We supply rotary drives to builders of packaging and assembly machines, who bolt them into their own index and feed axes.
We want to add a geared servo motor with a flange output, sold and delivered as one unit.

1. Rating: 200 W, for a three-phase 200 V amplifier, with a total reduction of 33:1 to suit our customers' existing motion programs.
2. Output: at least 16 N m continuous at 80 rpm, 48 N m peak, and 120 rpm at top speed.
3. Backlash at the output flange: 4 arcmin at most.
4. Load: 700 N of weight at the output face, with no outside bearing. The axis lies level and the leads leave at the top.
5. Machine side: an 85 H7 bore and four M8 bolts on a 105 mm circle. The unit goes in from behind, so all that lies ahead of the mounting face must pass the bore. The output face stands at most 30 mm ahead.
6. Driven part: a 24 mm spigot and six M6 bolts on a 45 mm circle.
7. Room behind the mounting face, leads aside: 100 x 100 mm and 190 mm long. Mass: 4 kg at most.
8. Position: absolute, 17 bits per motor turn. Turns are counted with the power off, from the amplifier's 3.6 V battery. No holding brake.
9. Surroundings: air up to 40 °C, IP44.
10. Leads: at least 250 mm, ending in a four-way plug of 4.2 mm pitch (three phases and earth) and a nine-way plug of 4.14 mm pitch.
11. Service: the motor can be changed without opening the greased gears.
12. Volume: 2,000 a year. Price to us: 650 euros at most, with tooling spread over three years.

## Design

**What the flange asks of the motor**

At 3,000 rpm, 200 W is 0.64 N m. Through 33:1 the continuous 16 N m needs a gear efficiency of 16 / (0.64 x 33) = 76 %. I expect 85 %, which gives 18 N m. With a motor peak of 1.9 N m the flange gets 53 N m. The structure must hold the peak without losses: 1.9 x 33 = 62.7 N m. Of that, 60.8 N m goes into the fixed gear.

**Two stages in one ring**

A single planetary stage of 33:1 fails on geometry. If the 100 mm room allows a ring of 88 mm pitch diameter, the sun is 2.75 mm and the planets are 42.6 mm. Three of them stand only 39 mm apart, so they collide.

Two stages work. The first has a sun of 12 teeth and planets of 42, for 9:1. The second has a sun of 36 and planets of 30, for 11:3. Both run in one ring of 96 teeth at module 0.6. Separate rings would allow other tooth sizes, but would need a second broach and a second located part. The price decides for one.

At peak each output planet carries 17.1 / (3 x 0.0108) = 528 N at the sun. Over 13 mm of face, with a form factor of 2.5, that is about 170 MPa at the tooth root, which case-hardened 16MnCr5 carries (about 300 MPa where teeth bend both ways).

**Planets held at one end or two**

The output planets leave 15 mm between their tips, so the carrier has posts there, and a plate supports the rear ends of the pins. The first planets leave only 2 mm, so no post fits and their pins are overhung. Each carries 17.1 / (3 x 0.0162) = 352 N, 4.6 mm from the disc. That gives 177 MPa in the 4.53 mm seat, before its notch. The H7/u6 fit may press by only 0.011 mm; whether that holds, and the seat's fatigue life, must be worked out.

**Four arcminutes**

Taking 0.004 mm off every tooth, with 0.004 mm of needle play, lets an output planet's centre move 0.012 mm. On a 19.8 mm radius that is 2.1 arcmin. The first stage adds 0.7 after its reduction, for 2.8 in all. With 0.010 mm off each tooth the sum would be 5.6, so hobbed and hardened teeth are not enough. Suns and planets are honed after hardening. The ring is nitrided, which distorts it less than quenching.

The ring's front wall is 1.6 mm thick and can give to planet run-out. Only its rear collar is held, by four 3 mm dowels. Each takes 60.8 / (4 x 0.035) = 434 N, or 61 MPa in shear. The holes are reamed in housing and ring together, so the dowels add no play.

**A bearing inside the 85 mm bore**

The 700 N acts 13.5 mm ahead of the roller plane. The equivalent load is 700 + 2 x 9,450 / 63.5 = 1.0 kN. One row of crossed rollers takes force and tilt together: 36 rollers of 5.5 mm on a 63.5 mm circle. Counting only the 18 that lean one way, the static rating is about 11 kN.

A bought bearing would bring its own inner ring. Between the tapping drills for the M6 threads and the raceway floor there is only 3.4 mm of steel, so the raceway is ground into the carrier itself. Carrier and outer race are bearing steel, induction-hardened at the groove only, so the threads stay soft.

The rollers go in through a hole closed by an 8 mm plug, ground together with the race. It sits at the side, away from the weight.

**A motor that comes off**

Cutting the first sun on the motor shaft would save length, but every motor change would open the gears. Instead the sun sits in a hub on a sealed 6004 bearing, and the hub clamps the 14 mm shaft with two M4 screws. At 2 kN each and a friction of 0.15 it holds 2 x 0.15 x 4,000 x 0.007 = 8.4 N m, against 1.9. The adapter that houses this adds 39 mm, and the length allows it.

**The 60 mm motor**

The stator bore is 33 mm and the stack 28 mm. Rated torque needs an air-gap shear of 0.64 / (2π x 0.0165² x 0.028) = 13 kPa, which suits a motor cooled by its surface. Ten poles in twelve slots give 60 small cogging steps a turn; eight poles would give 24 larger ones. The core is hinged behind its slots and opens for winding, so the wire need not pass a 1.2 mm slot mouth.

The core is shrunk into an aluminium frame. With the bore at H7 the least interference is 0.06 mm. At 100 °C the aluminium outgrows the steel by 11e-6 x 55 x 80 = 0.048 mm, which leaves 0.012 mm, and nothing near 120 °C. The frame's heat at the core and the torque held there must be worked out; if that torque is under 1.9 N m, the core needs a pin.

**Reading the shaft**

An LED shines through a glass disc, and through a mask 0.6 mm behind it, on to a photodiode array. The front motor bearing is held axially between a shoulder and a circlip, which fixes that gap. A ring magnet on the disc lets low-current sensors count turns on the battery; the board's chips are not drawn. I estimate 90 °C at the encoder board and 100 °C at the bracket under it, so the base is PPS and the chips must be rated for 105 or 125 °C. That bracket is also an outside surface, and metal at 100 °C burns a hand at a touch. So a 25 mm hot-surface warning sign is glued to each side of the motor frame, as either side may face the operator. A sign stops no hand, so the machine builder must guard the motor wherever it can be reached. The manual has yet to say so, and the buyer to agree.

**Processes at 2,000 a year**

- Housing: gravity die-cast A356, because its 7.5 mm walls must seal and hold dowels.
- Motor brackets: pressure die-cast A380, with thin cored sections.
- Motor frame: slices of a 6063 extrusion.
- Adapter: turned from 6061, as it is nearly all round.
- Laminations: a progressive die.
- Insulators, outlets, encoder base and cover: moulded.
- Ball bearings, needle cages, seals, magnets, optics and plugs: bought.

**Leads**

No lead crosses a moving joint. The four power wires are potted in an outlet that grips the frame wall, so a pull stops there. The encoder lead is tied behind a steel retainer inside the cover. Earth has its own screw in the rear bracket, and a pin bonds bracket to frame.

**Putting it together**

The pins are pressed into the carrier first, since they swell the raceway. Then come race, rollers, plug, planets and plate, and after them the first stage. The ring is dowelled into the housing, and the housing is screwed to the race. The adapter closes the gears. The motor goes on last, and its clamp is tightened through a plugged side hole. Service reverses only that last step.

**Check against the brief**

1. Rating: 33:1 met exactly by tooth count; 200 W on 200 V to be tested.
2. Output: 18 and 53 N m, 91 and 136 rpm by calculation; to be tested.
3. Backlash: 2.8 arcmin by calculation; to be tested. It depends on honing and on graded needles.
4. Load: met, 1.0 kN against about 11 kN. Mounted on its side, the unit would load the plug.
5. Machine side: sizes met; the largest diameter ahead of the face is 84.98 mm, and the output stands at 27 mm. The bore's edge needs a 0.5 mm chamfer, as the pilot has a 0.4 mm fillet at its root. The buyer must still be asked for it; without it, the root needs an undercut.
6. Driven part: met, with 10 mm of thread. The spigot may be up to 7 mm long.
7. Room: met, 90 x 90 x 170.5 mm. Mass: 3.4 kg estimated, to be weighed.
8. Position: to be tested. The 17-bit disc and the turn counter's magnet are provided; the board's chips are not drawn.
9. 40 °C and IP44: to be tested. The plugs are unsealed and miss IP44: they need a sealed box, which the buyer has yet to confirm. The core's grip when hot has only about 0.01 mm in hand.
10. Leads: met, about 300 mm against 250, with plugs of 4.2 and 4.14 mm pitch.
11. Motor change: met. The clamped shaft then runs in three bearings, so it relies on true pilots; the bearing load from their play is still to be worked out.
12. Price: not costed; parts, labour and tooling over 6,000 units must be summed against 650 euros. The single ring, the integral raceway, the castings and the extrusion serve it.

Housing and ring gear stay a matched pair, so neither can be replaced alone.

design.py (build123d, millimetres) builds the pieces and their assembly, and ends with product, the parts list, where each made piece names the folder of its shop programs. Its other words: bodies: what moves as one, the first standing still; joins: how the copies of a body hold; joints: a tree, each at 0 in the pose drawn; couples: gears, screws, belts and cables; cables: drawn only; order: each copy with the way it comes from, and how far; show: about six seconds of the product at work; stands: false if it is held, hung or bolted down; mounted: what a wall, door or bench holds; planet: wheels on a carrier; in_place: wound, tied or threaded where it sits; yearly: how many are made in a year; spec: the ratings, loads, sizes and flows of such a product; drives: what moves each axis; tools: tool points with their payload; tolerances: datums, sizes and fits that matter, by piece. Part 1 of 3:

FILE: design.py
"""Geared AC servo motor, 200 W, with a two-stage 33:1 planetary reducer and a flange output.

Pieces are drawn about the z axis, with +z toward the output and +y toward the lead outlets.
A station (..._Z) is measured from the mounting plane. A turned contour runs from front to
rear as (diameter, z) or (diameter, z, chamfer).
"""
import math
from functools import cache

from build123d import *


# ---- Shop standards
LEAD_IN = 0.3
EDGE = 0.5
SLIP = 0.02  # off a spigot
LOCATE = 0.01  # off a ground register that centres the gears
RUN = 0.004  # off a ground journal under graded needles, or under the code disc's hub
PRESS = 0.02  # on a pressed pin
SHRINK = 0.04  # on a large pressed seat
HOT_SHRINK = 0.09  # on steel in aluminium, which must still grip when the motor is hot
SEAT = 0.01  # on a ball bearing's journal, k5
GLUE = 0.05
DRAFT, PIN_DRAFT = 1, 0.5  # mouldings, and their core pins
CAST_DRAFT, CORE_DRAFT = 1.5, 3  # die castings, outside and inside
CAST_CORNER = 0.8
PITCH = {2: 0.4, 2.5: 0.45, 3: 0.5, 4: 0.7, 5: 0.8, 6: 1}
CLEARANCE = {2: 2.4, 2.5: 2.9, 3: 3.4, 4: 4.5, 5: 5.8}
CAP_HEAD = {3: (5.5, 2.5), 4: (7, 3), 5: (8.5, 4)}  # ISO 4762: head, key
PAN_HEAD = {2: (4, 1.6), 2.5: (5, 2.1), 3: (5.6, 2.4)}  # ISO 7045: across, high
BUTTON_HEAD = {3: (5.7, 1.65, 2), 4: (7.6, 2.2, 2.5)}  # ISO 7380: across, high, key
THREAD_MOUTH = 1.2  # countersink over thread
REAM_STOCK, REAM_ROOM = 0.2, 0.6  # on the diameter, and under the reamer
DRILL_POINT = 0.3  # height of a 118 degree point over its diameter

# ---- Gearing: (1 + 96 / 12) x (1 + 96 / 36) = 33
MODULE, PRESSURE_ANGLE, SHIFT = 0.6, 20, 0.3
THINNING = 0.004  # off each finished tooth; with the needles' play, 2.8 arcmin of backlash at the flange
EFFICIENCY = 0.85
RING_TEETH, FIRST_SUN_TEETH, OUTPUT_SUN_TEETH = 96, 12, 36
FIRST_PLANET_TEETH = (RING_TEETH - FIRST_SUN_TEETH) // 2
OUTPUT_PLANET_TEETH = (RING_TEETH - OUTPUT_SUN_TEETH) // 2
FIRST_RATIO = 1 + RING_TEETH / FIRST_SUN_TEETH
OUTPUT_RATIO = 1 + RING_TEETH / OUTPUT_SUN_TEETH
RATIO = FIRST_RATIO * OUTPUT_RATIO
FIRST_PIN_R = MODULE * (FIRST_SUN_TEETH + FIRST_PLANET_TEETH) / 2
OUTPUT_PIN_R = MODULE * (OUTPUT_SUN_TEETH + OUTPUT_PLANET_TEETH) / 2
FIRST_PIN_ANGLES, OUTPUT_PIN_ANGLES = (0, 120, 240), (60, 180, 300)
RING_TIP_D = MODULE * (RING_TEETH - 2 * SHIFT - 1.6)  # short teeth clear the planets' fillets
RING_ROOT_D = MODULE * (RING_TEETH - 2 * SHIFT + 2.5)
FIRST_SUN_D = MODULE * (FIRST_SUN_TEETH + 2 + 2 * SHIFT)
OUTPUT_SUN_D = MODULE * (OUTPUT_SUN_TEETH + 2 + 2 * SHIFT)
FIRST_PLANET_D = MODULE * (FIRST_PLANET_TEETH + 2 - 2 * SHIFT)
OUTPUT_PLANET_D = MODULE * (OUTPUT_PLANET_TEETH + 2 - 2 * SHIFT)

# ---- Ball bearings (bore, outside, width) and their circlips (seat, groove, thickness)
SUN_BEARING, INPUT_BEARING = (12, 24, 6), (20, 42, 12)  # 6901, and a 6004 with contact seals, which keep the grease in
FRONT_BEARING, REAR_BEARING = (15, 32, 9), (12, 28, 8)  # 6002, 6001
SUN_CLIP, SUN_CLIP_W = (12, 11.5, 1), 1.4  # a WR12 snap ring, which has no lugs to meet those of the carrier's circlip
HUB_CLIP = (20, 19, 1.2)  # DIN 471
CARRIER_CLIP, FRONT_CLIP, ADAPTER_CLIP = (24, 25.2, 1.2), (32, 33.7, 1.2), (42, 44.5, 1.75)  # DIN 472
CLIP_LUGS = {20: (2.6, 4, 2), 24: (2.6, 4.4, 2), 32: (3.2, 5.4, 2.5), 42: (4.1, 5.9, 2.5)}  # by seat: band, lug, eye
CLIP_PLAY = 0.1

# ---- Housing; the machine's bore takes the 85 h7 pilot, and four M8 bolts hold the flange
FLANGE, FLANGE_T, FLANGE_CORNER, FLANGE_BEVEL = 90, 10, 8, 0.4
MOUNT_CIRCLE, MOUNT_HOLE = 105, 9
PILOT_D, PILOT_L, PILOT_BLEND = 85, 8, 0.4
BODY_D, SEAM_Z = 85, -32
HOUSING_BORE, RING_SEAT_D, RING_SEAT_Z = 68, 70, -15
ORING_BORE, ORING_CORD, GLAND_DEPTH, GLAND_L = 67.5, 1.5, 1.15, 2
RACE_CIRCLE, RACE_SCREW, RACE_SCREW_L, RACE_THREAD_L = 77, 3, 45, 6
RACE_SCREW_ANGLES = [22.5 + 45 * k for k in range(8)]
ADAPTER_CIRCLE, ADAPTER_SCREW, ADAPTER_SCREW_L, HOUSING_THREAD_L = 76, 4, 45, 11.5
SIDES, CORNERS = (0, 90, 180, 270), (45, 135, 225, 315)
FLANGE_SWING = 130  # the turned disc that the square is cut from
GLAND_D = HOUSING_BORE + 2 * GLAND_DEPTH
HOUSING_OUT = [(PILOT_D - SLIP, PILOT_L, EDGE), (PILOT_D - SLIP, 0), (FLANGE_SWING, 0), (FLANGE_SWING, -FLANGE_T), (BODY_D, -FLANGE_T), (BODY_D, SEAM_Z, EDGE)]
HOUSING_IN = [(GLAND_D, PILOT_L, LEAD_IN), (GLAND_D, PILOT_L - GLAND_L), (HOUSING_BORE, PILOT_L - GLAND_L, LEAD_IN),
              (HOUSING_BORE, RING_SEAT_Z), (RING_SEAT_D, RING_SEAT_Z), (RING_SEAT_D, SEAM_Z, EDGE)]

# ---- Cross-roller bearing, with a full complement of rollers
RACE_D, RACE_T = 84, 16
SEAL_D, SEAL_T, SEAL_SEAT = 69, 3.5, 4
ROLLER_CIRCLE, ROLLER_Z, ROLLER_COUNT = 63.5, 13.5, 36
ROLLER_D, ROLLER_L, ROLLER_EDGE = 5.5, 5.3, 0.7
ROLLER_PRELOAD = 0.003  # the rollers are graded to the ground grooves
RACE_LAND, CARRIER_LAND, GROOVE_FLAT = 64.5, 62.5, 1
RACE_SPIGOT_L = 4.5
LOADING_D, LOADING_ANGLE = 8, 0  # at the side, where neither weight nor overhang loads the rollers
LOADING_PIN, LOADING_PIN_L, LOADING_PIN_OUT, LOADING_PIN_ROOM = 2.5, 16, 4, 3  # its free end clocks the race in the housing
GROOVE_DEPTH = (ROLLER_D - ROLLER_PRELOAD) / math.sqrt(2)  # from the pitch circle to the apex of a raceway


def raceway(land, z):
    """The 90 degree groove in a land of that diameter, as a turned contour."""
    side = math.copysign(1, land - ROLLER_CIRCLE)
    half = GROOVE_DEPTH - abs(land - ROLLER_CIRCLE) / 2
    floor = ROLLER_CIRCLE + side * (2 * GROOVE_DEPTH - GROOVE_FLAT)
    return [(land, z + half), (floor, z + GROOVE_FLAT / 2), (floor, z - GROOVE_FLAT / 2), (land, z - half)]


RACE_GROOVE = raceway(RACE_LAND, ROLLER_Z - PILOT_L)
RACE_OUT = [(RACE_D, RACE_T, EDGE), (RACE_D, 0, LEAD_IN), (HOUSING_BORE - LOCATE, 0), (HOUSING_BORE - LOCATE, -RACE_SPIGOT_L, EDGE)]
RACE_IN = [(SEAL_D, RACE_T, EDGE), (SEAL_D, RACE_T - SEAL_SEAT), (RACE_LAND, RACE_T - SEAL_SEAT, LEAD_IN), *RACE_GROOVE, (RACE_LAND, -RACE_SPIGOT_L, LEAD_IN)]
LOADING_PLUG_L = (RACE_D - RACE_LAND) / 2 - 0.5
PLUG_APEX_D = ROLLER_CIRCLE + 2 * GROOVE_DEPTH  # the plug's flanks are those of the raceway, and run on to a point, which relieves the wheel

# ---- Output carrier; the driven part centres in the 24 H7 recess and takes six M6
OUTPUT_Z, OUTPUT_D, RECESS_D = 27, 59, 24
OUTPUT_CIRCLE, OUTPUT_THREAD, OUTPUT_THREAD_L = 45, 6, 10
OUTPUT_ANGLES = [30 + 60 * k for k in range(6)]
CAP_DEPTH, CAP_T, CAP_DIMPLE, CAP_DIMPLE_DEPTH = 7, 4, 5, 1
OUTPUT_PIN_D, OUTPUT_PIN_SUNK = 8, 0.1
CARRIER_T, LAND_FRONT, LAND_REAR = 20, 7.5, 18.5  # below the output face
POST_D, POCKET_D, SUN_ROOM = 54, 21, 25
WASHER_T, END_PLAY = 0.5, 0.1
OUTPUT_CAGE, OUTPUT_WASHER_D = (9, 12, 13), 15  # K9x12x13
PLATE_T, PLATE_SCREW, PLATE_SCREW_L, PLATE_SCREW_R, POST_THREAD_L = 4, 4, 10, 20, 9.5
PLATE_SEAT_D, PLATE_SEAT_L = 8, BUTTON_HEAD[PLATE_SCREW][1]
POST_ANGLES = [a - 60 for a in OUTPUT_PIN_ANGLES]
POST_H = OUTPUT_CAGE[2] + 2 * (WASHER_T + END_PLAY)
CARRIER_L = CARRIER_T + POST_H
FLOOR_Z, PLATE_Z = OUTPUT_Z - CARRIER_T, OUTPUT_Z - CARRIER_L
SUN_SEAT_DEPTH, SUN_SHOULDER_D = 18.5, 21
SUN_BEARING_Z = OUTPUT_Z - SUN_SEAT_DEPTH
CARRIER_GROOVE = raceway(CARRIER_LAND, ROLLER_Z - OUTPUT_Z)
CARRIER_CLIP_AT = SUN_BEARING[2] - SUN_SEAT_DEPTH


def clip_groove(clip, z):
    """The groove for a circlip whose rear face lies at z, as a turned contour."""
    seat, groove, thick = clip
    return [(seat, z + thick + CLIP_PLAY), (groove, z + thick + CLIP_PLAY), (groove, z), (seat, z)]


CARRIER_OUT = [(OUTPUT_D, 0, EDGE), (OUTPUT_D, -LAND_FRONT), (CARRIER_LAND, -LAND_FRONT, LEAD_IN), *CARRIER_GROOVE,
               (CARRIER_LAND, -LAND_REAR, LEAD_IN), (POST_D, -LAND_REAR), (POST_D, -CARRIER_L, LEAD_IN)]
CARRIER_IN = [(RECESS_D, 0, EDGE), *clip_groove(CARRIER_CLIP, CARRIER_CLIP_AT), (RECESS_D, -SUN_SEAT_DEPTH), (SUN_SHOULDER_D, -SUN_SEAT_DEPTH),
              (SUN_SHOULDER_D, -CARRIER_T), (SUN_ROOM, -CARRIER_T), (SUN_ROOM, -CARRIER_L, LEAD_IN)]
OUTPUT_PIN_L = CARRIER_L + PLATE_T
OUTPUT_PIN_OUT = [(OUTPUT_PIN_D + PRESS, -OUTPUT_PIN_SUNK, LEAD_IN), (OUTPUT_PIN_D + PRESS, -CARRIER_T), (OUTPUT_CAGE[0] - RUN, -CARRIER_T), (OUTPUT_CAGE[0] - RUN, -CARRIER_L),
                  (OUTPUT_CAGE[0] - GLUE, -CARRIER_L - EDGE), (OUTPUT_CAGE[0] - GLUE, -OUTPUT_PIN_L, EDGE)]
PLATE_OUT = [(POST_D, 0, LEAD_IN), (POST_D, -PLATE_T, LEAD_IN)]
PLATE_IN = [(SUN_ROOM, 0, LEAD_IN), (SUN_ROOM, -PLATE_T, LEAD_IN)]
OUTPUT_PLANET_Z = FLOOR_Z - WASHER_T - END_PLAY

# ---- Output sun and first stage
OUTPUT_SUN_Z, OUTPUT_SUN_W = 6.7, 13.6
SUN_NECK_D, SUN_COLLAR_D, SUN_SPIGOT_D, SUN_END_L = 15, 19, 16, 2.6
FIRST_CARRIER_Z, FIRST_CARRIER_L, FIRST_DISC_T, FIRST_CARRIER_D, FIRST_BOSS_D = -7.5, 9.5, 5, 44, 24
KEY_W, KEY_L, KEY_SEAT, KEYWAY_TO = 4, 8, 2.5, 9.8  # DIN 6885; the press fit alone carries three times the peak torque
FIRST_CAGE, FIRST_WASHER_D = (6, 9, 8), 12  # K6x9x8
FIRST_PIN_END, FIRST_PIN_HEAD_D, FIRST_PIN_HEAD_T, FIRST_PIN_EDGE = 4.5, 9, 2, 0.2
FIRST_PIN_PRESS = 0.03  # H7/u6: the fit alone holds the overhung pin against its reversing load
FIRST_DISC_Z = FIRST_CARRIER_Z - FIRST_CARRIER_L
FIRST_PLANET_Z = FIRST_DISC_Z - WASHER_T - END_PLAY
FIRST_JOURNAL_L = FIRST_CAGE[2] + 2 * (WASHER_T + END_PLAY)
SUN_JOURNAL_AT = SUN_BEARING_Z - OUTPUT_SUN_Z
SUN_CLIP_AT = SUN_JOURNAL_AT + SUN_BEARING[2]
SUN_SPIGOT_AT = FIRST_CARRIER_Z - OUTPUT_SUN_Z
KEY_AT = SUN_SPIGOT_AT - EDGE - KEY_L / 2
OUTPUT_SUN_OUT = [(SUN_BEARING[0], SUN_CLIP_AT + SUN_END_L, LEAD_IN), *clip_groove(SUN_CLIP, SUN_CLIP_AT)[:3], (SUN_BEARING[0] + SEAT, SUN_CLIP_AT), (SUN_BEARING[0] + SEAT, SUN_JOURNAL_AT),
                  (SUN_NECK_D, SUN_JOURNAL_AT), (SUN_NECK_D, 0), (OUTPUT_SUN_D, 0, LEAD_IN), (OUTPUT_SUN_D, -OUTPUT_SUN_W, LEAD_IN), (SUN_COLLAR_D, -OUTPUT_SUN_W),
                  (SUN_COLLAR_D, SUN_SPIGOT_AT), (SUN_SPIGOT_D + SHRINK, SUN_SPIGOT_AT), (SUN_SPIGOT_D + SHRINK, SUN_SPIGOT_AT - FIRST_CARRIER_L + LEAD_IN, LEAD_IN)]
FIRST_CARRIER_OUT = [(FIRST_BOSS_D, 0, LEAD_IN), (FIRST_BOSS_D, FIRST_DISC_T - FIRST_CARRIER_L), (FIRST_CARRIER_D, FIRST_DISC_T - FIRST_CARRIER_L, LEAD_IN), (FIRST_CARRIER_D, -FIRST_CARRIER_L, LEAD_IN)]
FIRST_CARRIER_IN = [(SUN_SPIGOT_D, 0, EDGE), (SUN_SPIGOT_D, -FIRST_CARRIER_L, LEAD_IN)]
FIRST_PIN_OUT = [(FIRST_PIN_END + FIRST_PIN_PRESS, FIRST_DISC_T, LEAD_IN), (FIRST_PIN_END + FIRST_PIN_PRESS, 0), (FIRST_CAGE[0] - RUN, 0, FIRST_PIN_EDGE), (FIRST_CAGE[0] - RUN, -FIRST_JOURNAL_L),
                 (FIRST_PIN_HEAD_D, -FIRST_JOURNAL_L), (FIRST_PIN_HEAD_D, -FIRST_JOURNAL_L - FIRST_PIN_HEAD_T, EDGE)]

# ---- Ring gear: its thin wall gives to the planets' run-out, and four radial dowels clock it and take its torque
RING_Z, RING_L, RING_WALL_D = 6.5, 33.5, 62
RING_DOWEL, RING_DOWEL_L, RING_DOWEL_Z, RING_DOWEL_R, RING_DOWEL_DEPTH = 3, 10, -21, 32.2, 3
RING_DOWEL_HOLE = RING_DOWEL - PRESS  # tight on every m6 dowel, also when hot: the fit alone keeps the dowel in and the grease behind it, and adds no backlash
RING_END_Z = RING_Z - RING_L
RING_OUT = [(RING_WALL_D, 0, LEAD_IN), (RING_WALL_D, RING_SEAT_Z - RING_Z, EDGE), (RING_SEAT_D - LOCATE, RING_SEAT_Z - RING_Z, EDGE), (RING_SEAT_D - LOCATE, -RING_L, LEAD_IN)]
RING_BORE = RING_TIP_D - 0.2  # the broach finishes the tips
RING_IN = [(RING_BORE, 0, LEAD_IN), (RING_BORE, -RING_L, LEAD_IN)]

# ---- Motor face: 50 h7 pilot, four M5 on 70, shaft 14 h6 x 30
MOTOR_Z, MOTOR_W, MOTOR_CORNER = -71, 60, 5
MOTOR_PILOT_D, MOTOR_PILOT_L, MOTOR_CIRCLE, MOTOR_SCREW, MOTOR_SCREW_L, MOTOR_THREAD_L = 50, 3, 70, 5, 16, 11
SHAFT_D, SHAFT_L = 14, 30

# ---- Adapter
INPUT_BEARING_Z, INPUT_SHOULDER_D, INPUT_SHOULDER_T, CLAMP_ROOM = -46, 37, 3, 42
PIN_ROOM_D, PIN_ROOM_L = 50, 3  # clears the heads of the first pins
HEAD_POCKET_D, HEAD_POCKET_L, COUNTERBORE_D, COUNTERBORE_L = 6, 3.5, 7.4, 4
CLAMP_SCREW, CLAMP_SCREW_L, CLAMP_SCREW_Y, CLAMP_SCREW_Z, CLAMP_SEAT = 4, 12, 11, -61, 4.5
ACCESS_D, ACCESS_FACE_W, ACCESS_FACE_X = 8, 13, 38.5  # the seat runs out to one side, so that a blade gets under the plug
SPIGOT_GAP = 0.2  # to the ring gear, so that the adapter seats on the housing alone
ADAPTER_L, ADAPTER_SPIGOT_L = SEAM_Z - MOTOR_Z, RING_END_Z - SEAM_Z - SPIGOT_GAP
GLAND_AT = 1
INPUT_SEAT = INPUT_BEARING_Z - SEAM_Z
MOTOR_RECESS = MOTOR_PILOT_L + 0.5 - ADAPTER_L
ADAPTER_GLAND = [(RING_SEAT_D - SLIP, GLAND_AT + GLAND_L), (RING_SEAT_D - 2 * GLAND_DEPTH, GLAND_AT + GLAND_L), (RING_SEAT_D - 2 * GLAND_DEPTH, GLAND_AT), (RING_SEAT_D - SLIP, GLAND_AT)]
ADAPTER_OUT = [(RING_SEAT_D - SLIP, ADAPTER_SPIGOT_L, EDGE), *ADAPTER_GLAND, (RING_SEAT_D - SLIP, 0), (BODY_D, 0, EDGE), (BODY_D, -ADAPTER_L, LEAD_IN)]
ADAPTER_IN = [(PIN_ROOM_D, ADAPTER_SPIGOT_L, LEAD_IN), (PIN_ROOM_D, ADAPTER_SPIGOT_L - PIN_ROOM_L), (INPUT_BEARING[1], ADAPTER_SPIGOT_L - PIN_ROOM_L, EDGE),
              *clip_groove(ADAPTER_CLIP, INPUT_SEAT + INPUT_BEARING[2]), (INPUT_BEARING[1], INPUT_SEAT), (INPUT_SHOULDER_D, INPUT_SEAT, LEAD_IN),
              (INPUT_SHOULDER_D, INPUT_SEAT - INPUT_SHOULDER_T, LEAD_IN), (CLAMP_ROOM, INPUT_SEAT - INPUT_SHOULDER_T), (CLAMP_ROOM, MOTOR_RECESS, EDGE),
              (MOTOR_PILOT_D, MOTOR_RECESS), (MOTOR_PILOT_D, -ADAPTER_L, EDGE)]

# ---- Input hub and first sun
HUB_Z, HUB_L, HUB_NECK_D, CLAMP_D, CLAMP_L = -29, 38, 24, 32, 12
SLIT_W, SLIT_L, SEAT_W = 1.6, 19, 8
SUN_SHANK_D, SUN_SHANK_L, FIRST_SUN_W = 6, 11, 11.6
CROSS_PIN, CROSS_PIN_L, CROSS_PIN_AT = 2, 18, -7.5
HUB_SEAT = INPUT_BEARING_Z - HUB_Z
HUB_CLIP_AT = HUB_SEAT + INPUT_BEARING[2]
HUB_FLOOR = MOTOR_Z + SHAFT_L + 0.5 - HUB_Z
HUB_OUT = [(INPUT_BEARING[0], 0, EDGE), *clip_groove(HUB_CLIP, HUB_CLIP_AT)[:3], (INPUT_BEARING[0] + SEAT, HUB_CLIP_AT), (INPUT_BEARING[0] + SEAT, HUB_SEAT),
           (HUB_NECK_D, HUB_SEAT), (HUB_NECK_D, CLAMP_L - HUB_L), (CLAMP_D, CLAMP_L - HUB_L, EDGE), (CLAMP_D, -HUB_L, EDGE)]
HUB_IN = [(SUN_SHANK_D, 0, LEAD_IN), (SUN_SHANK_D, HUB_FLOOR), (SHAFT_D, HUB_FLOOR), (SHAFT_D, -HUB_L, EDGE)]
FIRST_SUN_OUT = [(FIRST_SUN_D, FIRST_SUN_W, LEAD_IN), (FIRST_SUN_D, 0), (SUN_SHANK_D + PRESS, 0), (SUN_SHANK_D + PRESS, -SUN_SHANK_L, LEAD_IN)]

# ---- Stator: 12 slots, 88 turns of 0.35 mm wire on each tooth
SLOTS, STATOR_D, STATOR_BORE, LAMINATION_T, LAMINATIONS = 12, 55, 33, 0.5, 56
RIM_OVER = 0.08  # the rim may grow so far as its die wears, and is never under size: the shrink fit alone holds the stator
TOOTH_W, SHOE_AT, YOKE_AT, SLOT_MOUTH, SLOT_FILLET = 4.2, 17.4, 24, 1.2, 0.3
HINGE_R, HINGE_HOLE, LANCE_W = 26.6, 0.8, 0.02  # the yoke is lanced behind each slot as far as a hinge at the rim, and right through at the seam
PEG_R, PEG_HOLE, PEG_D, PEG_L = 25.6, 1.4, 1.3, 2
WELD_GROOVE, WELD_BESIDE = 1.2, 6  # degrees off each tooth, clear of its peg
STACK_L = LAMINATIONS * LAMINATION_T
STACK_Z = MOTOR_Z - 19
TOOTH_ANGLES = [360 / SLOTS * k for k in range(SLOTS)]
SLOT_ANGLE = 180 / SLOTS
*HINGE_ANGLES, SEAM_ANGLE = [a + SLOT_ANGLE for a in TOOTH_ANGLES]
WELD_ANGLES = [*(a + WELD_BESIDE for a in TOOTH_ANGLES), SEAM_ANGLE]
LINER_T, LINER_PLAY, SEPARATOR_H = 0.2, 0.02, 5
INSULATOR_T, INSULATOR_D, INSULATOR_W = 2.5, 53.4, 11  # the liners stand out of the stack as far as the insulators are thick
INNER_GUARD_H, OUTER_GUARD_H, BOARD_SEAT, BOARD_SEAT_H = 5, 4.7, (2, 3), 6.2
COIL_FROM, COIL_TO, COIL_GAP = 17.65, 23.75, 0.5
COIL_PIN_W, COIL_PIN_L, COIL_PIN_SEAT, COIL_PIN_DEPTH = 0.64, 7, 0.8, 3  # a square pin, whose corners bite into its round seat
COIL_PIN_AT, COIL_PIN_HOLE = (25, 3.2), 1
COIL_PINS = [(COIL_PIN_AT[0], side * COIL_PIN_AT[1]) for side in (-1, 1)]
TAIL_D, WRAP_H = 0.4, 1
BOARD_T = 1.6
CONNECTION_D, CONNECTION_BORE, LEAD_HOLE, LEAD_Y = 53, 29, 1.2, 16.3
TERMINAL_PIN, TERMINAL_D, TERMINAL_L = 1, 2.4, 5
STACK_END_Z = STACK_Z - STACK_L
CONNECTION_Z = STACK_END_Z - BOARD_SEAT_H

# ---- Motor frame and brackets
FRONT_T, FRAME_L, REAR_FLANGE_T, REAR_L = 7, 53, 6, 14
FRAME_Z = MOTOR_Z - FRONT_T
REAR_Z = FRAME_Z - FRAME_L
ENCODER_Z = REAR_Z - REAR_L
RELIEF_R, FRAME_EDGE = 5, 1.5  # the corners are relieved for the motor screws
TIE_SCREW, TIE_SCREW_L, TIE_PORT = 3, 65, 3.5
TIE_PLACES = [(x * 26.6, y * 15.8) for x in (1, -1) for y in (1, -1)]
FRAME_BORE, SPIGOT_L, CORED_D, WEB_T = 54, 2.5, 49, 3
FRAME_IN = [(FRAME_BORE, 0, LEAD_IN), (FRAME_BORE, STACK_Z - FRAME_Z), (STATOR_D, STACK_Z - FRAME_Z), (STATOR_D, -FRAME_L, LEAD_IN)]
FRONT_WEB, FRONT_FLOOR, FRONT_BOSS_D, FRONT_RECESS_D, FRONT_HOLE = 1.5, -2.5, 38.5, 43, 28
FRONT_SEAT, FRONT_BOSS_END = -11, -12.5  # the front bearing lies between this shoulder and a circlip, and so holds the code disc's gap
FRONT_CLIP_AT = FRONT_SEAT + FRONT_BEARING[2]
REAR_BOSS_D, REAR_BOSS_END, REAR_RELIEF_D, REAR_HOLE = 34.5, -0.5, 21, 16
REAR_SEAT, WAVE_H, WAVE_T, WAVE_PRELOAD = -10.5, 1.3, 0.3, 0.2
REAR_BEARING_Z = REAR_Z + REAR_SEAT + WAVE_H
RIB_W, RIB_H = 5, 4
FIXING_R, POST_PLACES, EARTH_ANGLE = 21, (0, 120, 240), 270
PILLAR_PLACES = (60, 170, 300)  # unevenly spaced, so that the cover goes on one way only
GUIDE_PLACES, GUIDE_POST_D, GUIDE_HOLE, GUIDE_L = (150, 330), 4, 2, 1.5  # pegs that locate the encoder's board on its base, and the base on the bracket
BOND_PIN, BOND_PIN_L, BOND_AT = 2, 8, (15.8, -26.6)  # a spring pin in bare holes carries the earth from the rear bracket into the frame
BOARD_SCREW, BOARD_SCREW_L, COVER_SCREW, COVER_SCREW_L, EARTH_SCREW, EARTH_SCREW_L = 2, 18, 2.5, 30, 3, 6
RIB_TOP = RIB_H + WEB_T - REAR_L
LUG_T, LUG_H, LUG_REACH, LOCK_WASHER_T = 0.6, 4, 4.8, 0.4
SIGN_W, SIGN_T, SIGN_CORNER = 25, 0.2, 1  # the hot-surface signs on the frame's flat sides

# ---- Rotor: 10 poles, which cog by under 1 % of the rated torque in 12 slots
POLES, AIR_GAP, BAND_T, MAGNET_ARC = 10, 0.5, 0.2, 32
CORE_D, CORE_BORE, SHAFT_COLLAR_D = 26.5, 16, 18
ROTOR_D = STATOR_BORE - 2 * AIR_GAP
SHAFT_NECK_D, HUB_JOURNAL_D, HUB_JOURNAL_L, HUB_SCREW, HUB_SCREW_L, SHAFT_THREAD_L = 11, 8, 4, 3, 8, 7
FLAT_AT, FLAT_L, EAR_L = 4.5, 2, 1.5  # an ear on the disc's hub lies on a flat of the shaft
DISC_HUB_Z = ENCODER_Z - 2.5
CORE_AT, REAR_JOURNAL_AT, SHAFT_NECK_AT = STACK_Z - MOTOR_Z, REAR_BEARING_Z - MOTOR_Z, DISC_HUB_Z - MOTOR_Z
SHAFT_OUT = [(SHAFT_D - SEAT, SHAFT_L, EDGE), (SHAFT_D - SEAT, 1.5), (FRONT_BEARING[0] + SEAT, 0.5), (FRONT_BEARING[0] + SEAT, FRONT_SEAT),
             (SHAFT_COLLAR_D, FRONT_SEAT), (SHAFT_COLLAR_D, CORE_AT), (CORE_BORE + SHRINK, CORE_AT), (CORE_BORE + SHRINK, CORE_AT - STACK_L, LEAD_IN),
             (FRONT_BEARING[0], CORE_AT - STACK_L), (FRONT_BEARING[0], REAR_JOURNAL_AT + REAR_BEARING[2]), (REAR_BEARING[0] + SEAT, REAR_JOURNAL_AT + REAR_BEARING[2]),
             (REAR_BEARING[0] + SEAT, REAR_JOURNAL_AT - 0.5, LEAD_IN), (SHAFT_NECK_D, REAR_JOURNAL_AT - 0.5), (SHAFT_NECK_D, SHAFT_NECK_AT),
             (HUB_JOURNAL_D - RUN, SHAFT_NECK_AT), (HUB_JOURNAL_D - RUN, SHAFT_NECK_AT - HUB_JOURNAL_L + 0.5, LEAD_IN)]
CORE_OUT = [(CORE_D, 0, LEAD_IN), (CORE_D, -STACK_L, LEAD_IN)]
CORE_IN = [(CORE_BORE, 0, EDGE), (CORE_BORE, -STACK_L, LEAD_IN)]

# ---- Encoder
COVER_D, COVER_L, COVER_WALL, COVER_EDGE, PAD_W, PAD_Y = 55, 25.5, 2, 2, 28, 29
GASKET_T, GASKET_GAP, GASKET_W = 1, 0.8, 3.1
PILLAR_W, PILLAR_FOOT_D, PILLAR_ROOM = 5.6, 5, 7
COVER_SEAT_D, COVER_SEAT, COVER_BOSS_D, SEAL_WASHER_T = 5.6, 2.6, 8.6, 0.5
BASE_D, BASE_T, BASE_BORE, BASE_SPIGOT_L, BASE_PLAY, BOARD_POST_D, BOARD_POST_H = 48, 2, 13.4, 2, 0.2, 5.4, 11
CRUSH_RIB_D, CRUSH, GUIDE_PLAY = 0.8, 0.04, 0.04  # three ribs centre the base's spigot, whatever its shrinkage
TRACK_R, TRACK_ANGLE = 14.5, 270
LED_D, LED_L, LED_FLANGE_D, LED_FLANGE_T, LED_TAB = 4.7, 4, 5.4, 0.5, 1  # TO-46
LED_LEAD_D, LED_LEAD_X, LED_LEAD_DROP, LED_LEAD_REACH = 0.45, 0.9, 0.6, 5
LED_POCKET_D, LED_HOLDER_D, LED_HOLDER_H, LED_SLOT_W, LED_SLOT_L, LED_RELIEF = 5.6, 8.2, 4.5, 3.4, 8, 1
DISC_D, DISC_BORE, DISC_T, DISC_SEAT = 34, 14, 1, 4.5
DISC_PLAY = 0.4  # off the hub's spigot, and kept free of glue, so that the hot aluminium cannot burst the glass or the ring magnet
HUB_BOSS_D, HUB_FLANGE_D, HUB_FLANGE_T, DISC_HUB_L = 12.5, 20, 1.5, 6.3
COUNT_MAGNET_D, COUNT_MAGNET_T = 19, 0.8
SENSOR, MASK = (8, 6, 1.9), (7, 5, 0.5)  # they leave 0.6 to the disc
SOCKET, SOCKET_Y = (13.2, 5, 4.3), 14  # JST GH, 8 ways
LED_PADS, LED_WIRE_D, LED_HOLE = [(-1.3, -21.5), (1.3, -21.5)], 0.5, 0.8
BOARD_HOLE_ANGLES, BOARD_NOTCH_ANGLES, BOARD_GUIDE_ANGLES = ([180 - a for a in angles] for angles in (POST_PLACES, PILLAR_PLACES, GUIDE_PLACES))
ENCODER_BOARD_Z = ENCODER_Z - BOARD_POST_H
COVER_SEAT_Z = ENCODER_Z - COVER_L + COVER_SEAT
DISC_HUB_OUT = [(HUB_BOSS_D, EAR_L, LEAD_IN), (HUB_BOSS_D, HUB_FLANGE_T - DISC_SEAT), (HUB_FLANGE_D, HUB_FLANGE_T - DISC_SEAT, LEAD_IN), (HUB_FLANGE_D, GLUE - DISC_SEAT),
                (DISC_BORE - DISC_PLAY, GLUE - DISC_SEAT), (DISC_BORE - DISC_PLAY, -DISC_HUB_L, LEAD_IN)]
DISC_HUB_IN = [(HUB_JOURNAL_D + 2 * LEAD_IN, EAR_L), (HUB_JOURNAL_D + 2 * LEAD_IN, 0), (HUB_JOURNAL_D, -LEAD_IN), (HUB_JOURNAL_D, -HUB_JOURNAL_L),
               (CLEARANCE[HUB_SCREW], -HUB_JOURNAL_L), (CLEARANCE[HUB_SCREW], -DISC_HUB_L)]

# ---- Lead outlets and leads
OUTLET_W, OUTLET_L, OUTLET_H = 20, 10, 8
NOTCH_W, NOTCH_L, NOTCH_R, NOTCH_PLAY = 17, 5, 2, 0.1
OUTLET_FLANGE_W, OUTLET_FLANGE_T, SPIGOT_NOTCH_W = 21, 1.5, 22
WELL, OUTLET_ROOF = (14.6, 2.7), 2  # resin in this well seals the four wires, and takes a pull on them
LEAD_SQUEEZE = 0.3  # off the holes that seal and grip the encoder's lead
WIRE_D, WIRE_PITCH, SLEEVE_D, CABLE_D = 1.9, 4, 7.5, 7
WIRE_X = {colour: WIRE_PITCH * (k - 1.5) for k, colour in enumerate(("white", "black", "red", "green"))}
WIRE_AT = 2.7  # before the rear bracket, which lifts the wires clear of the soldered pins
WIRE_Z = REAR_Z + WIRE_AT
EARTH_RUN = ((300, 3.4), (0, -1.5), (63, WIRE_AT))  # angle and height round the rear bracket's pocket; this slack lets the bracket lie open while the earth screw is driven
GROMMET_W, GROMMET_L, GROMMET_H = 24, 13, 4
GROMMET_NECK_D, GROMMET_TAIL_D, GROMMET_BEAD_D, GROMMET_BEAD_L = 10, 8.2, 9.2, 0.8
RETAINER, RETAINER_T, RETAINER_CORNER = (14, 10.6), 0.76, 2
CABLE_DEPTH = 17.8  # behind the rear bracket
TIE_BORE, TIE_W, TIE_T, TIE_HEAD = 8, 2.5, 0.9, 4  # a cable tie draws the outlet's tail onto the lead, and passes a pull on to the retainer behind the wall
TIE_AT = -COVER_WALL - RETAINER_T - TIE_W
CORES_D, LOOP_R = 2.5, 7.5  # its cores make a loop, so that the cover lifts off with the plug in

# ---- Plugs: Mini-Universal MATE-N-LOK, 9 ways, with its clamp shell; Mini-Fit Jr., 4 ways
ENCODER_PITCH, ENCODER_SILO_L, ENCODER_PLUG_W, ENCODER_PLUG_L = 4.14, 10.2, 14, 25
POWER_PITCH, POWER_SILO_L, POWER_PLUG_W, POWER_PLUG_L = 4.2, 8.2, 9.6, 19.6
SILO_W, CAVITY_D, MOUTH_W = 3.7, 2.6, 1.6
POWER_RIBS = (2.1, -2.1, -3.4)
CONTACT_D, CONTACT_AT, CONTACT_L = 1.4, 3, 15
LATCH_GRIP = 0.04
SHELL_W, SHELL_FRONT_H, SHELL_REAR_H = 19.8, 8.7, 5.4
SHELL_STATIONS, SHELL_BLEND = (22.5, 29.5, 35, 44), 4  # front, top and foot of the slope, rear
SHELL_SCREW, SHELL_SCREW_L, SHELL_SCREW_X, SHELL_SCREW_Y, SHELL_SEAT, SHELL_NUT_SEAT = 2.5, 8, 6, 39.7, 2.6, 3.4
AXIS_H = FLANGE / 2


# ---- Sketches and cutters that many pieces share
def polar(radius, angle, z=0):
    return (radius * math.cos(math.radians(angle)), radius * math.sin(math.radians(angle)), z)


def around(radius, angles, z=0):
    return [polar(radius, a, z) for a in angles]


def lean(height, angle):
    """What a diameter gains over that height at that draft."""
    return 2 * height * math.tan(math.radians(angle))


def chamfered(outside, inside=None):
    """Both contours as (diameter, z), front to rear, with their chamfers cut."""
    inside = inside or [(0, outside[0][1]), (0, outside[-1][1])]
    loop, corners = outside + inside[::-1], []
    for k, (d, z, *size) in enumerate(loop):
        here = Vector(d / 2, z)
        ways = [(Vector(p[0] / 2, p[1]) - here).normalized() for p in (loop[k - 1], loop[(k + 1) % len(loop)])] if size else []
        corners.append([(d + 2 * way.X * size[0], z + way.Y * size[0]) for way in ways] or [(d, z)])
    return sum(corners[:len(outside)], []), sum(corners[len(outside):], [])[::-1]


def half_section(outside, inside=None):
    """The sketch that a turned piece is revolved from."""
    outer, inner = chamfered(outside, inside)
    with BuildSketch(Plane.XZ) as sketch:
        with BuildLine():
            Polyline([(d / 2, z) for d, z in outer + inner[::-1]], close=True)
        make_face()
    return sketch.sketch


def tube(outside, bore, length, edge=0):
    """The half section of a plain ring from z = 0 to its length."""
    cut = (edge,) if edge else ()
    return half_section([(outside, length, *cut), (outside, 0, *cut)], [(bore, length, *cut), (bore, 0, *cut)] if bore else None)


def revolved(sketch):
    with BuildPart() as solid:
        revolve(sketch, Axis.Z)
    return solid.part


def tap_drill(d):
    return round(d - PITCH[d], 2)


def pilot_drill(d):
    return round(d - REAM_STOCK, 1)


@cache
def tapped(d, depth):
    """A blind tapped hole down from z = 0, drilled three pitches deeper than its thread."""
    core, deep = tap_drill(d), depth + 3 * PITCH[d]
    return revolved(half_section([(THREAD_MOUTH * d, 0), (d, (d - THREAD_MOUTH * d) / 2), (d, -depth), (core, -depth), (core, -deep), (0, -deep - DRILL_POINT * core)], [(0, 0)]))


@cache
def bored(d, depth, through=True):
    """A reamed hole down from z = 0 with a chamfer at each mouth; a blind one ends in its pilot drill."""
    pilot, deep = pilot_drill(d), depth + REAM_ROOM
    end = [(d, LEAD_IN - depth), (d + 2 * LEAD_IN, -depth), (0, -depth)] if through else [(d, -depth), (pilot, -depth), (pilot, -deep), (0, -deep - DRILL_POINT * pilot)]
    return revolved(half_section([(d + 2 * LEAD_IN, 0), (d, -LEAD_IN), *end], [(0, 0)]))


def drilled(d, depth):
    """A blind drilled hole down from z = 0."""
    return revolved(half_section([(d + 2 * LEAD_IN, 0), (d, -LEAD_IN), (d, -depth), (0, -depth - DRILL_POINT * d)], [(0, 0)]))


def cored(d, length, draft=DRAFT):
    """A moulded hole up from z = 0, where it is narrowest."""
    return revolved(half_section([(d + lean(length, draft), length), (d, 0)]))


def from_behind(z):
    """Holes placed on this plane run from the rear toward the output."""
    return Plane((0, 0, z), x_dir=(1, 0, 0), z_dir=(0, 0, -1))


def from_outside(d, angle, z):
    """Holes placed on this plane run from that diameter toward the centreline."""
    return Plane(polar(d / 2, angle, z), x_dir=(0, 0, 1), z_dir=polar(1, angle))


def flank(teeth, shift, thinning, radius):
    """Half the angle that an involute tooth takes up at that radius."""
    alpha = math.radians(PRESSURE_ANGLE)
    roll = math.acos(min(MODULE * teeth / 2 * math.cos(alpha) / radius, 1))
    return math.degrees((math.pi / 2 + 2 * shift * math.tan(alpha) - thinning / MODULE) / teeth + math.tan(alpha) - alpha - math.tan(roll) + roll)


def tooth_gap(teeth, shift):
    """The gap that follows the tooth on +x of a spur gear; each flank is two arcs through its involute."""
    root = MODULE * (teeth / 2 - 1.25 + shift)
    start = max(root, MODULE * teeth / 2 * math.cos(math.radians(PRESSURE_ANGLE)))
    over = MODULE * (teeth / 2 + 1.05 + shift)
    radii = [start + (over - start) * share for share in (0, 0.1, 1 / 3, 2 / 3, 1)]
    near = [polar(r, flank(teeth, shift, THINNING, r)) for r in radii]
    far = [polar(r, 360 / teeth - flank(teeth, shift, THINNING, r)) for r in radii]
    foot = flank(teeth, shift, THINNING, start)
    floor = [polar(root, foot), polar(root, 360 / teeth - foot)] if root < start else []
    with BuildSketch() as gap:
        with BuildLine():
            for side in (near, far):
                ThreePointArc(side[:3])
                ThreePointArc(side[2:])
            ThreePointArc(near[-1], polar(over, 180 / teeth), far[-1])
            Polyline(near[0], *floor, far[0])
        make_face()
    return gap.sketch


def gaps(teeth, shift, z):
    """All the tooth gaps of a spur gear, at that height."""
    with BuildSketch(Plane.XY.offset(z)) as sketch:
        with PolarLocations(0, teeth):
            add(tooth_gap(teeth, shift))
    return sketch.sketch


def ring_flanks(steps):
    """The flanks of the ring gear in turn, each as points on its involute; a tooth stands on +x."""
    radii = [(RING_TIP_D + (RING_ROOT_D - RING_TIP_D) * k / steps) / 2 for k in range(steps + 1)]
    return [[polar(r, 360 / RING_TEETH * (k + 0.5) + side * flank(RING_TEETH, -SHIFT, -THINNING, r))[:2] for r in radii[::-side]] for k in range(RING_TEETH) for side in (-1, 1)]


# ---- Reducer
def make_housing():
    with BuildPart() as housing:
        revolve(half_section(HOUSING_OUT, HOUSING_IN), Axis.Z)
        with BuildSketch():
            RectangleRounded(FLANGE, FLANGE, FLANGE_CORNER)
        extrude(amount=-SEAM_Z, both=True, mode=Mode.INTERSECT)
        for z in (0, -FLANGE_T):  # the flange's back is bevelled like its front
            flange_face = housing.faces().filter_by(Plane.XY).filter_by_position(Axis.Z, z, z)[0]
            chamfer(flange_face.outer_wire().edges(), FLANGE_BEVEL)
        mounting_face = housing.faces().filter_by(Plane.XY).filter_by_position(Axis.Z, 0, 0)[0]
        fillet(mounting_face.inner_wires()[0].edges(), PILOT_BLEND)
        with Locations(around(MOUNT_CIRCLE / 2, CORNERS)):
            add(bored(MOUNT_HOLE, FLANGE_T), mode=Mode.SUBTRACT)
        with Locations(around(RACE_CIRCLE / 2, RACE_SCREW_ANGLES)):
            Hole(CLEARANCE[RACE_SCREW] / 2)
        with Locations(from_behind(SEAM_Z)), Locations(around(ADAPTER_CIRCLE / 2, SIDES)):
            add(tapped(ADAPTER_SCREW, HOUSING_THREAD_L), mode=Mode.SUBTRACT)
        with Locations(polar(RACE_CIRCLE / 2, LOADING_ANGLE, PILOT_L)):
            add(drilled(LOADING_PIN_ROOM, LOADING_PIN_OUT + EDGE), mode=Mode.SUBTRACT)
        with Locations([from_outside(BODY_D, a, RING_DOWEL_Z) for a in CORNERS]):
            Hole(RING_DOWEL_HOLE / 2, RING_DOWEL_L)
    return housing.part


def make_outer_race():
    with BuildPart() as race:
        revolve(half_section(RACE_OUT, RACE_IN), Axis.Z)
        with Locations(from_behind(0)):
            with Locations(around(RACE_CIRCLE / 2, RACE_SCREW_ANGLES)):
                add(tapped(RACE_SCREW, RACE_THREAD_L), mode=Mode.SUBTRACT)
            with Locations(polar(RACE_CIRCLE / 2, -LOADING_ANGLE)):
                add(bored(LOADING_PIN, LOADING_PIN_L - LOADING_PIN_OUT + EDGE, through=False), mode=Mode.SUBTRACT)
        with BuildSketch(Plane((0, 0, ROLLER_Z - PILOT_L), z_dir=polar(1, LOADING_ANGLE))):
            Circle(LOADING_D / 2)
        extrude(amount=RACE_D, mode=Mode.SUBTRACT)
    return race.part

def make_loading_plug():
    """Lies along +x, with its origin on the land of the race; it is pinned in and ground with the race, so its groove carries on the raceway without a step."""
    front, *_, rear = raceway(RACE_LAND, 0)
    with BuildPart() as plug:
        with Locations(Plane.YZ):
            add(revolved(half_section([(LOADING_D - LOCATE, LOADING_PLUG_L, LEAD_IN), (LOADING_D - LOCATE, 0)])))
        with Locations((-RACE_LAND / 2, 0, 0)):
            add(revolved(half_section([front, (PLUG_APEX_D, 0), rear])), mode=Mode.SUBTRACT)
        with Locations(((RACE_CIRCLE - RACE_LAND) / 2, 0, 0)):
            Hole(LOADING_PIN / 2)
    return plug.part


def make_output_carrier():
    with BuildPart() as carrier:
        revolve(half_section(CARRIER_OUT, CARRIER_IN), Axis.Z)
        with BuildSketch(Plane.XY.offset(-CARRIER_T)):
            with Locations(around(OUTPUT_PIN_R, OUTPUT_PIN_ANGLES)):
                Circle(POCKET_D / 2)
        extrude(amount=-POST_H, mode=Mode.SUBTRACT)
        with Locations(around(OUTPUT_PIN_R, OUTPUT_PIN_ANGLES)):
            add(bored(OUTPUT_PIN_D, CARRIER_T), mode=Mode.SUBTRACT)
        with Locations(around(OUTPUT_CIRCLE / 2, OUTPUT_ANGLES)):
            add(tapped(OUTPUT_THREAD, OUTPUT_THREAD_L), mode=Mode.SUBTRACT)
        with Locations(from_behind(-CARRIER_L)), Locations(around(PLATE_SCREW_R, POST_ANGLES)):
            add(tapped(PLATE_SCREW, POST_THREAD_L), mode=Mode.SUBTRACT)
    return carrier.part


def make_output_pin():
    """Pressed in from the rear as far as its shoulder; its rear end has play in the plate, which retaining compound fills."""
    with BuildPart() as pin:
        revolve(half_section(OUTPUT_PIN_OUT), Axis.Z)
    return pin.part


def make_carrier_plate():
    with BuildPart() as plate:
        revolve(half_section(PLATE_OUT, PLATE_IN), Axis.Z)
        with Locations(around(OUTPUT_PIN_R, OUTPUT_PIN_ANGLES)):
            add(bored(OUTPUT_CAGE[0], PLATE_T), mode=Mode.SUBTRACT)
        with Locations(from_behind(-PLATE_T)), Locations(around(PLATE_SCREW_R, POST_ANGLES)):
            CounterBoreHole(CLEARANCE[PLATE_SCREW] / 2, PLATE_SEAT_D / 2, PLATE_SEAT_L)
    return plate.part


def planet_blank(tip, cage):
    return [(tip, 0, LEAD_IN), (tip, -cage[2], LEAD_IN)], [(cage[1], 0, LEAD_IN), (cage[1], -cage[2], LEAD_IN)]


def make_output_planet():
    with BuildPart() as planet:
        revolve(half_section(*planet_blank(OUTPUT_PLANET_D, OUTPUT_CAGE)), Axis.Z)
        extrude(gaps(OUTPUT_PLANET_TEETH, -SHIFT, 0), amount=-OUTPUT_CAGE[2], mode=Mode.SUBTRACT)
    return planet.part


def make_first_planet():
    with BuildPart() as planet:
        revolve(half_section(*planet_blank(FIRST_PLANET_D, FIRST_CAGE)), Axis.Z)
        extrude(gaps(FIRST_PLANET_TEETH, -SHIFT, 0), amount=-FIRST_CAGE[2], mode=Mode.SUBTRACT)
    return planet.part


def make_output_sun():
    with BuildPart() as sun:
        revolve(half_section(OUTPUT_SUN_OUT), Axis.Z)
        extrude(gaps(OUTPUT_SUN_TEETH, SHIFT, 0), amount=-OUTPUT_SUN_W, mode=Mode.SUBTRACT)
        with BuildSketch(Plane.YZ.offset(SUN_SPIGOT_D / 2 - KEY_SEAT)):
            with Locations((0, KEY_AT)):
                SlotOverall(KEY_L, KEY_W, rotation=90)
        extrude(amount=KEY_W, mode=Mode.SUBTRACT)
    return sun.part


def make_first_carrier():
    with BuildPart() as carrier:
        revolve(half_section(FIRST_CARRIER_OUT, FIRST_CARRIER_IN), Axis.Z)
        with Locations(from_behind(-FIRST_CARRIER_L)), Locations(around(FIRST_PIN_R, FIRST_PIN_ANGLES)):
            CounterSinkHole(FIRST_PIN_END / 2, FIRST_PIN_END / 2 + FIRST_PIN_EDGE, counter_sink_angle=90)
        Box(KEYWAY_TO, KEY_W, FIRST_CARRIER_L, align=(Align.MIN, Align.CENTER, Align.MAX), mode=Mode.SUBTRACT)
    return carrier.part


def make_first_pin():
    with BuildPart() as pin:
        revolve(half_section(FIRST_PIN_OUT), Axis.Z)
    return pin.part


def make_first_sun():
    with BuildPart() as sun:
        revolve(half_section(FIRST_SUN_OUT), Axis.Z)
        extrude(gaps(FIRST_SUN_TEETH, SHIFT, 0), amount=FIRST_SUN_W, mode=Mode.SUBTRACT)
        with Locations(Plane.YZ), Locations((0, CROSS_PIN_AT)):
            Hole(CROSS_PIN / 2)
    return sun.part


def make_ring_gear():
    near, far = ring_flanks(2)[:2]
    with BuildSketch() as gap:
        with BuildLine():
            ThreePointArc(near)
            Line(near[-1], far[0])
            ThreePointArc(far)
            Polyline(far[-1], polar(RING_BORE / 2 - EDGE, 180 / RING_TEETH)[:2], near[0])
        make_face()
    with BuildPart() as ring:
        revolve(half_section(RING_OUT, RING_IN), Axis.Z)
        with Locations([from_outside(RING_SEAT_D, a, RING_DOWEL_Z - RING_Z) for a in CORNERS]):
            add(bored(RING_DOWEL_HOLE, RING_DOWEL_DEPTH, through=False), mode=Mode.SUBTRACT)
        with BuildSketch():
            Circle(RING_TIP_D / 2)
            with PolarLocations(0, RING_TEETH):
                add(gap.sketch)
        extrude(amount=-RING_L, mode=Mode.SUBTRACT)
    return ring.part


def make_adapter():
    with BuildPart() as adapter:
        revolve(half_section(ADAPTER_OUT, ADAPTER_IN), Axis.Z)
        with Locations(around(RACE_CIRCLE / 2, RACE_SCREW_ANGLES)):
            Hole(HEAD_POCKET_D / 2, HEAD_POCKET_L)
        with Locations(from_behind(-ADAPTER_L)):
            with Locations(around(ADAPTER_CIRCLE / 2, SIDES)):
                CounterBoreHole(CLEARANCE[ADAPTER_SCREW] / 2, COUNTERBORE_D / 2, COUNTERBORE_L)
            with Locations(around(MOTOR_CIRCLE / 2, CORNERS)):
                add(tapped(MOTOR_SCREW, MOTOR_THREAD_L), mode=Mode.SUBTRACT)
        access = Plane((ACCESS_FACE_X, CLAMP_SCREW_Y, CLAMP_SCREW_Z - SEAM_Z), x_dir=(0, 1, 0), z_dir=(1, 0, 0))
        with BuildSketch(access):
            SlotCenterPoint((ACCESS_FACE_W / 2, 0), (0, 0), ACCESS_FACE_W)
        extrude(amount=BODY_D / 2, mode=Mode.SUBTRACT)
        with Locations(access):
            Hole(ACCESS_D / 2, ACCESS_FACE_X)
    return adapter.part


def make_input_hub():
    """Two screws from opposite sides draw the jaws shut, so the hub stays balanced."""
    with BuildPart() as hub:
        revolve(half_section(HUB_OUT, HUB_IN), Axis.Z)
        for side in (1, -1):
            screw = Plane((0, side * CLAMP_SCREW_Y, CLAMP_SCREW_Z - HUB_Z), z_dir=(side, 0, 0))
            with BuildSketch(screw):
                Circle(CLAMP_SCREW / 2)
            extrude(amount=-CLAMP_D, mode=Mode.SUBTRACT)
            with BuildSketch(screw):
                Circle(CLEARANCE[CLAMP_SCREW] / 2)
            extrude(amount=CLAMP_D, mode=Mode.SUBTRACT)
            with BuildSketch(screw.offset(CLAMP_SEAT)):
                Circle(SEAT_W / 2)
            extrude(amount=CLAMP_D, mode=Mode.SUBTRACT)
            with Locations(Pos(0, 0, CLAMP_SCREW_Z - HUB_Z) * Rot(0, 0, 90 - 90 * side) * Pos(CLAMP_SEAT, CLAMP_SCREW_Y)):
                Box(CLAMP_D, CLAMP_D, SEAT_W, align=(Align.MIN, Align.MIN, Align.CENTER), mode=Mode.SUBTRACT)
        with Locations((0, 0, -HUB_L)):
            Box(SLIT_W, 2 * CLAMP_D, 2 * SLIT_L, mode=Mode.SUBTRACT)
        with Locations(Plane.YZ), Locations((0, CROSS_PIN_AT)):
            Hole(CROSS_PIN / 2)
    return hub.part


# ---- Motor
def frame_outline(z=0):
    """The motor's square, with its corners relieved round the motor screws."""
    inner = MOTOR_CIRCLE / 2 / math.sqrt(2) - RELIEF_R
    with BuildSketch(Plane.XY.offset(z)) as outline:
        Rectangle(MOTOR_W, 2 * inner)
        Rectangle(2 * inner, MOTOR_W)
        fillet([v for v in outline.vertices() if abs(v.X) + abs(v.Y) > 2 * inner + 1], FRAME_EDGE)
        fillet([v for v in outline.vertices() if abs(v.X) + abs(v.Y) < 2 * inner + 1], RELIEF_R)
    return outline.sketch


def cover_outline(z=0, inset=0):
    """The encoder's round, with a flat pad for its lead outlet."""
    with BuildSketch(Plane.XY.offset(z)) as outline:
        Circle(COVER_D / 2 - inset)
        Rectangle(PAD_W - 2 * inset, PAD_Y - inset, align=(Align.CENTER, Align.MIN))
        corners = outline.vertices().group_by(Axis.Y)
        feet = [v for v in outline.vertices() if 0 < v.Y < PAD_Y - inset - 0.1]
        fillet(corners[-1], max(COVER_EDGE + 1 - inset, 1))
        fillet([v for v in outline.vertices() if any((Vector(v) - Vector(f)).length < 0.01 for f in feet)], COVER_EDGE + inset)
    return outline.sketch


def make_stator_frame():
    with BuildPart() as frame:
        extrude(frame_outline(), amount=-FRAME_L)
        revolve(half_section([(FRAME_BORE + 2 * LEAD_IN, 0), (FRAME_BORE, -LEAD_IN), *FRAME_IN[1:3], (STATOR_D, LEAD_IN - FRAME_L), (STATOR_D + 2 * LEAD_IN, -FRAME_L)]), Axis.Z, mode=Mode.SUBTRACT)
        with Locations(TIE_PLACES):
            Hole(TIE_PORT / 2)
        with BuildSketch(Plane.XZ):
            with Locations((0, -FRAME_L)):
                RectangleRounded(NOTCH_W, 2 * NOTCH_L, NOTCH_R)
        extrude(amount=-MOTOR_W, mode=Mode.SUBTRACT)
        with Locations(Pos(*BOND_AT, -FRAME_L) * Rot(180, 0, 0)):
            add(drilled(BOND_PIN, BOND_PIN_L / 2 + LEAD_IN), mode=Mode.SUBTRACT)
    return frame.part


def front_flange(stock=0):
    with BuildPart() as flange:
        with BuildSketch(Plane.XY.offset(-FRONT_T - stock)):
            RectangleRounded(MOTOR_W, MOTOR_W, MOTOR_CORNER)
            offset(amount=lean(stock, CAST_DRAFT) / 2)
        extrude(amount=FRONT_T + 2 * stock, taper=CAST_DRAFT)
    return flange.part


def front_pockets(stock=0):
    """The cored recess inside the pilot, and the cored ring round the bearing boss."""
    floor, deep = FRONT_FLOOR, FRONT_FLOOR - FRONT_BOSS_END + stock
    high = MOTOR_PILOT_L - FRONT_WEB + stock
    recess = half_section([(FRONT_RECESS_D + lean(high, CORE_DRAFT), FRONT_WEB + high), (FRONT_RECESS_D, FRONT_WEB, CAST_CORNER)])
    ring = half_section([(CORED_D, floor, CAST_CORNER), (CORED_D + lean(deep, CORE_DRAFT), floor - deep)],
                        [(FRONT_BOSS_D, floor, CAST_CORNER), (FRONT_BOSS_D - lean(deep, CORE_DRAFT), floor - deep)])
    return recess, ring


FRONT_OUT = [(MOTOR_PILOT_D - SLIP, MOTOR_PILOT_L, EDGE), (MOTOR_PILOT_D - SLIP, 0), (FRAME_BORE - SLIP, 0), (FRAME_BORE - SLIP, -FRONT_T - SPIGOT_L, EDGE),
             (FRONT_RECESS_D, -FRONT_T - SPIGOT_L), (FRONT_RECESS_D, FRONT_BOSS_END)]
FRONT_IN = [(FRONT_BEARING[1] + 2 * EDGE, MOTOR_PILOT_L), (FRONT_BEARING[1] + 2 * EDGE, FRONT_WEB), (FRONT_BEARING[1], FRONT_WEB - EDGE), *clip_groove(FRONT_CLIP, FRONT_CLIP_AT),
            (FRONT_BEARING[1], FRONT_SEAT), (FRONT_HOLE, FRONT_SEAT), (FRONT_HOLE, FRONT_BOSS_END, LEAD_IN)]


def make_front_bracket():
    with BuildPart() as bracket:
        add(front_flange())
        Hole(MOTOR_PILOT_D / 2 - 1)
        revolve(half_section(FRONT_OUT, FRONT_IN), Axis.Z)
        for pocket in front_pockets():
            revolve(pocket, Axis.Z, mode=Mode.SUBTRACT)
        with Locations(around(MOTOR_CIRCLE / 2, CORNERS)):
            Hole(CLEARANCE[MOTOR_SCREW] / 2)
        with Locations(TIE_PLACES):
            Hole(TIE_SCREW / 2)
    return bracket.part


def rear_body(stock=0):
    """The rear bracket's outside, as cast."""
    with BuildPart() as body:
        with BuildSketch(Plane.XY.offset(stock)):
            add(frame_outline())
            offset(amount=lean(stock, CAST_DRAFT) / 2)
        extrude(amount=-REAR_FLANGE_T - stock, taper=CAST_DRAFT)
        extrude(cover_outline(-REAR_FLANGE_T, -lean(REAR_L - REAR_FLANGE_T, CAST_DRAFT) / 2), amount=REAR_FLANGE_T - REAR_L - stock, taper=CAST_DRAFT)
    return body.part


def rear_pocket(stock=0):
    """The cored ring round the bearing boss, less the ribs that take the encoder's screws and peg, and the earth screw."""
    floor, deep = WEB_T - REAR_L, REAR_L - WEB_T + SPIGOT_L + stock
    with BuildPart() as pocket:
        revolve(half_section([(CORED_D + lean(deep, CORE_DRAFT), floor + deep), (CORED_D, floor, CAST_CORNER)],
                             [(REAR_BOSS_D - lean(deep, CORE_DRAFT), floor + deep), (REAR_BOSS_D, floor, CAST_CORNER)]), Axis.Z)
        with BuildSketch(Plane.XY.offset(floor)):
            for angle in (*POST_PLACES, *PILLAR_PLACES, EARTH_ANGLE, GUIDE_PLACES[1]):
                with Locations(polar(FIXING_R, angle)):
                    Rectangle(2 * RIB_W, RIB_W + 1, rotation=angle)
        extrude(amount=RIB_H, taper=CORE_DRAFT, mode=Mode.SUBTRACT)
    return pocket.part


REAR_BORE = [(REAR_BEARING[1] + 2 * EDGE, REAR_BOSS_END), (REAR_BEARING[1], REAR_BOSS_END - EDGE), (REAR_BEARING[1], REAR_SEAT), (REAR_RELIEF_D, REAR_SEAT),
             (REAR_RELIEF_D, REAR_SEAT - 0.5), (REAR_HOLE, REAR_SEAT - 0.5), (REAR_HOLE, LEAD_IN - REAR_L), (REAR_HOLE + 2 * LEAD_IN, -REAR_L)]
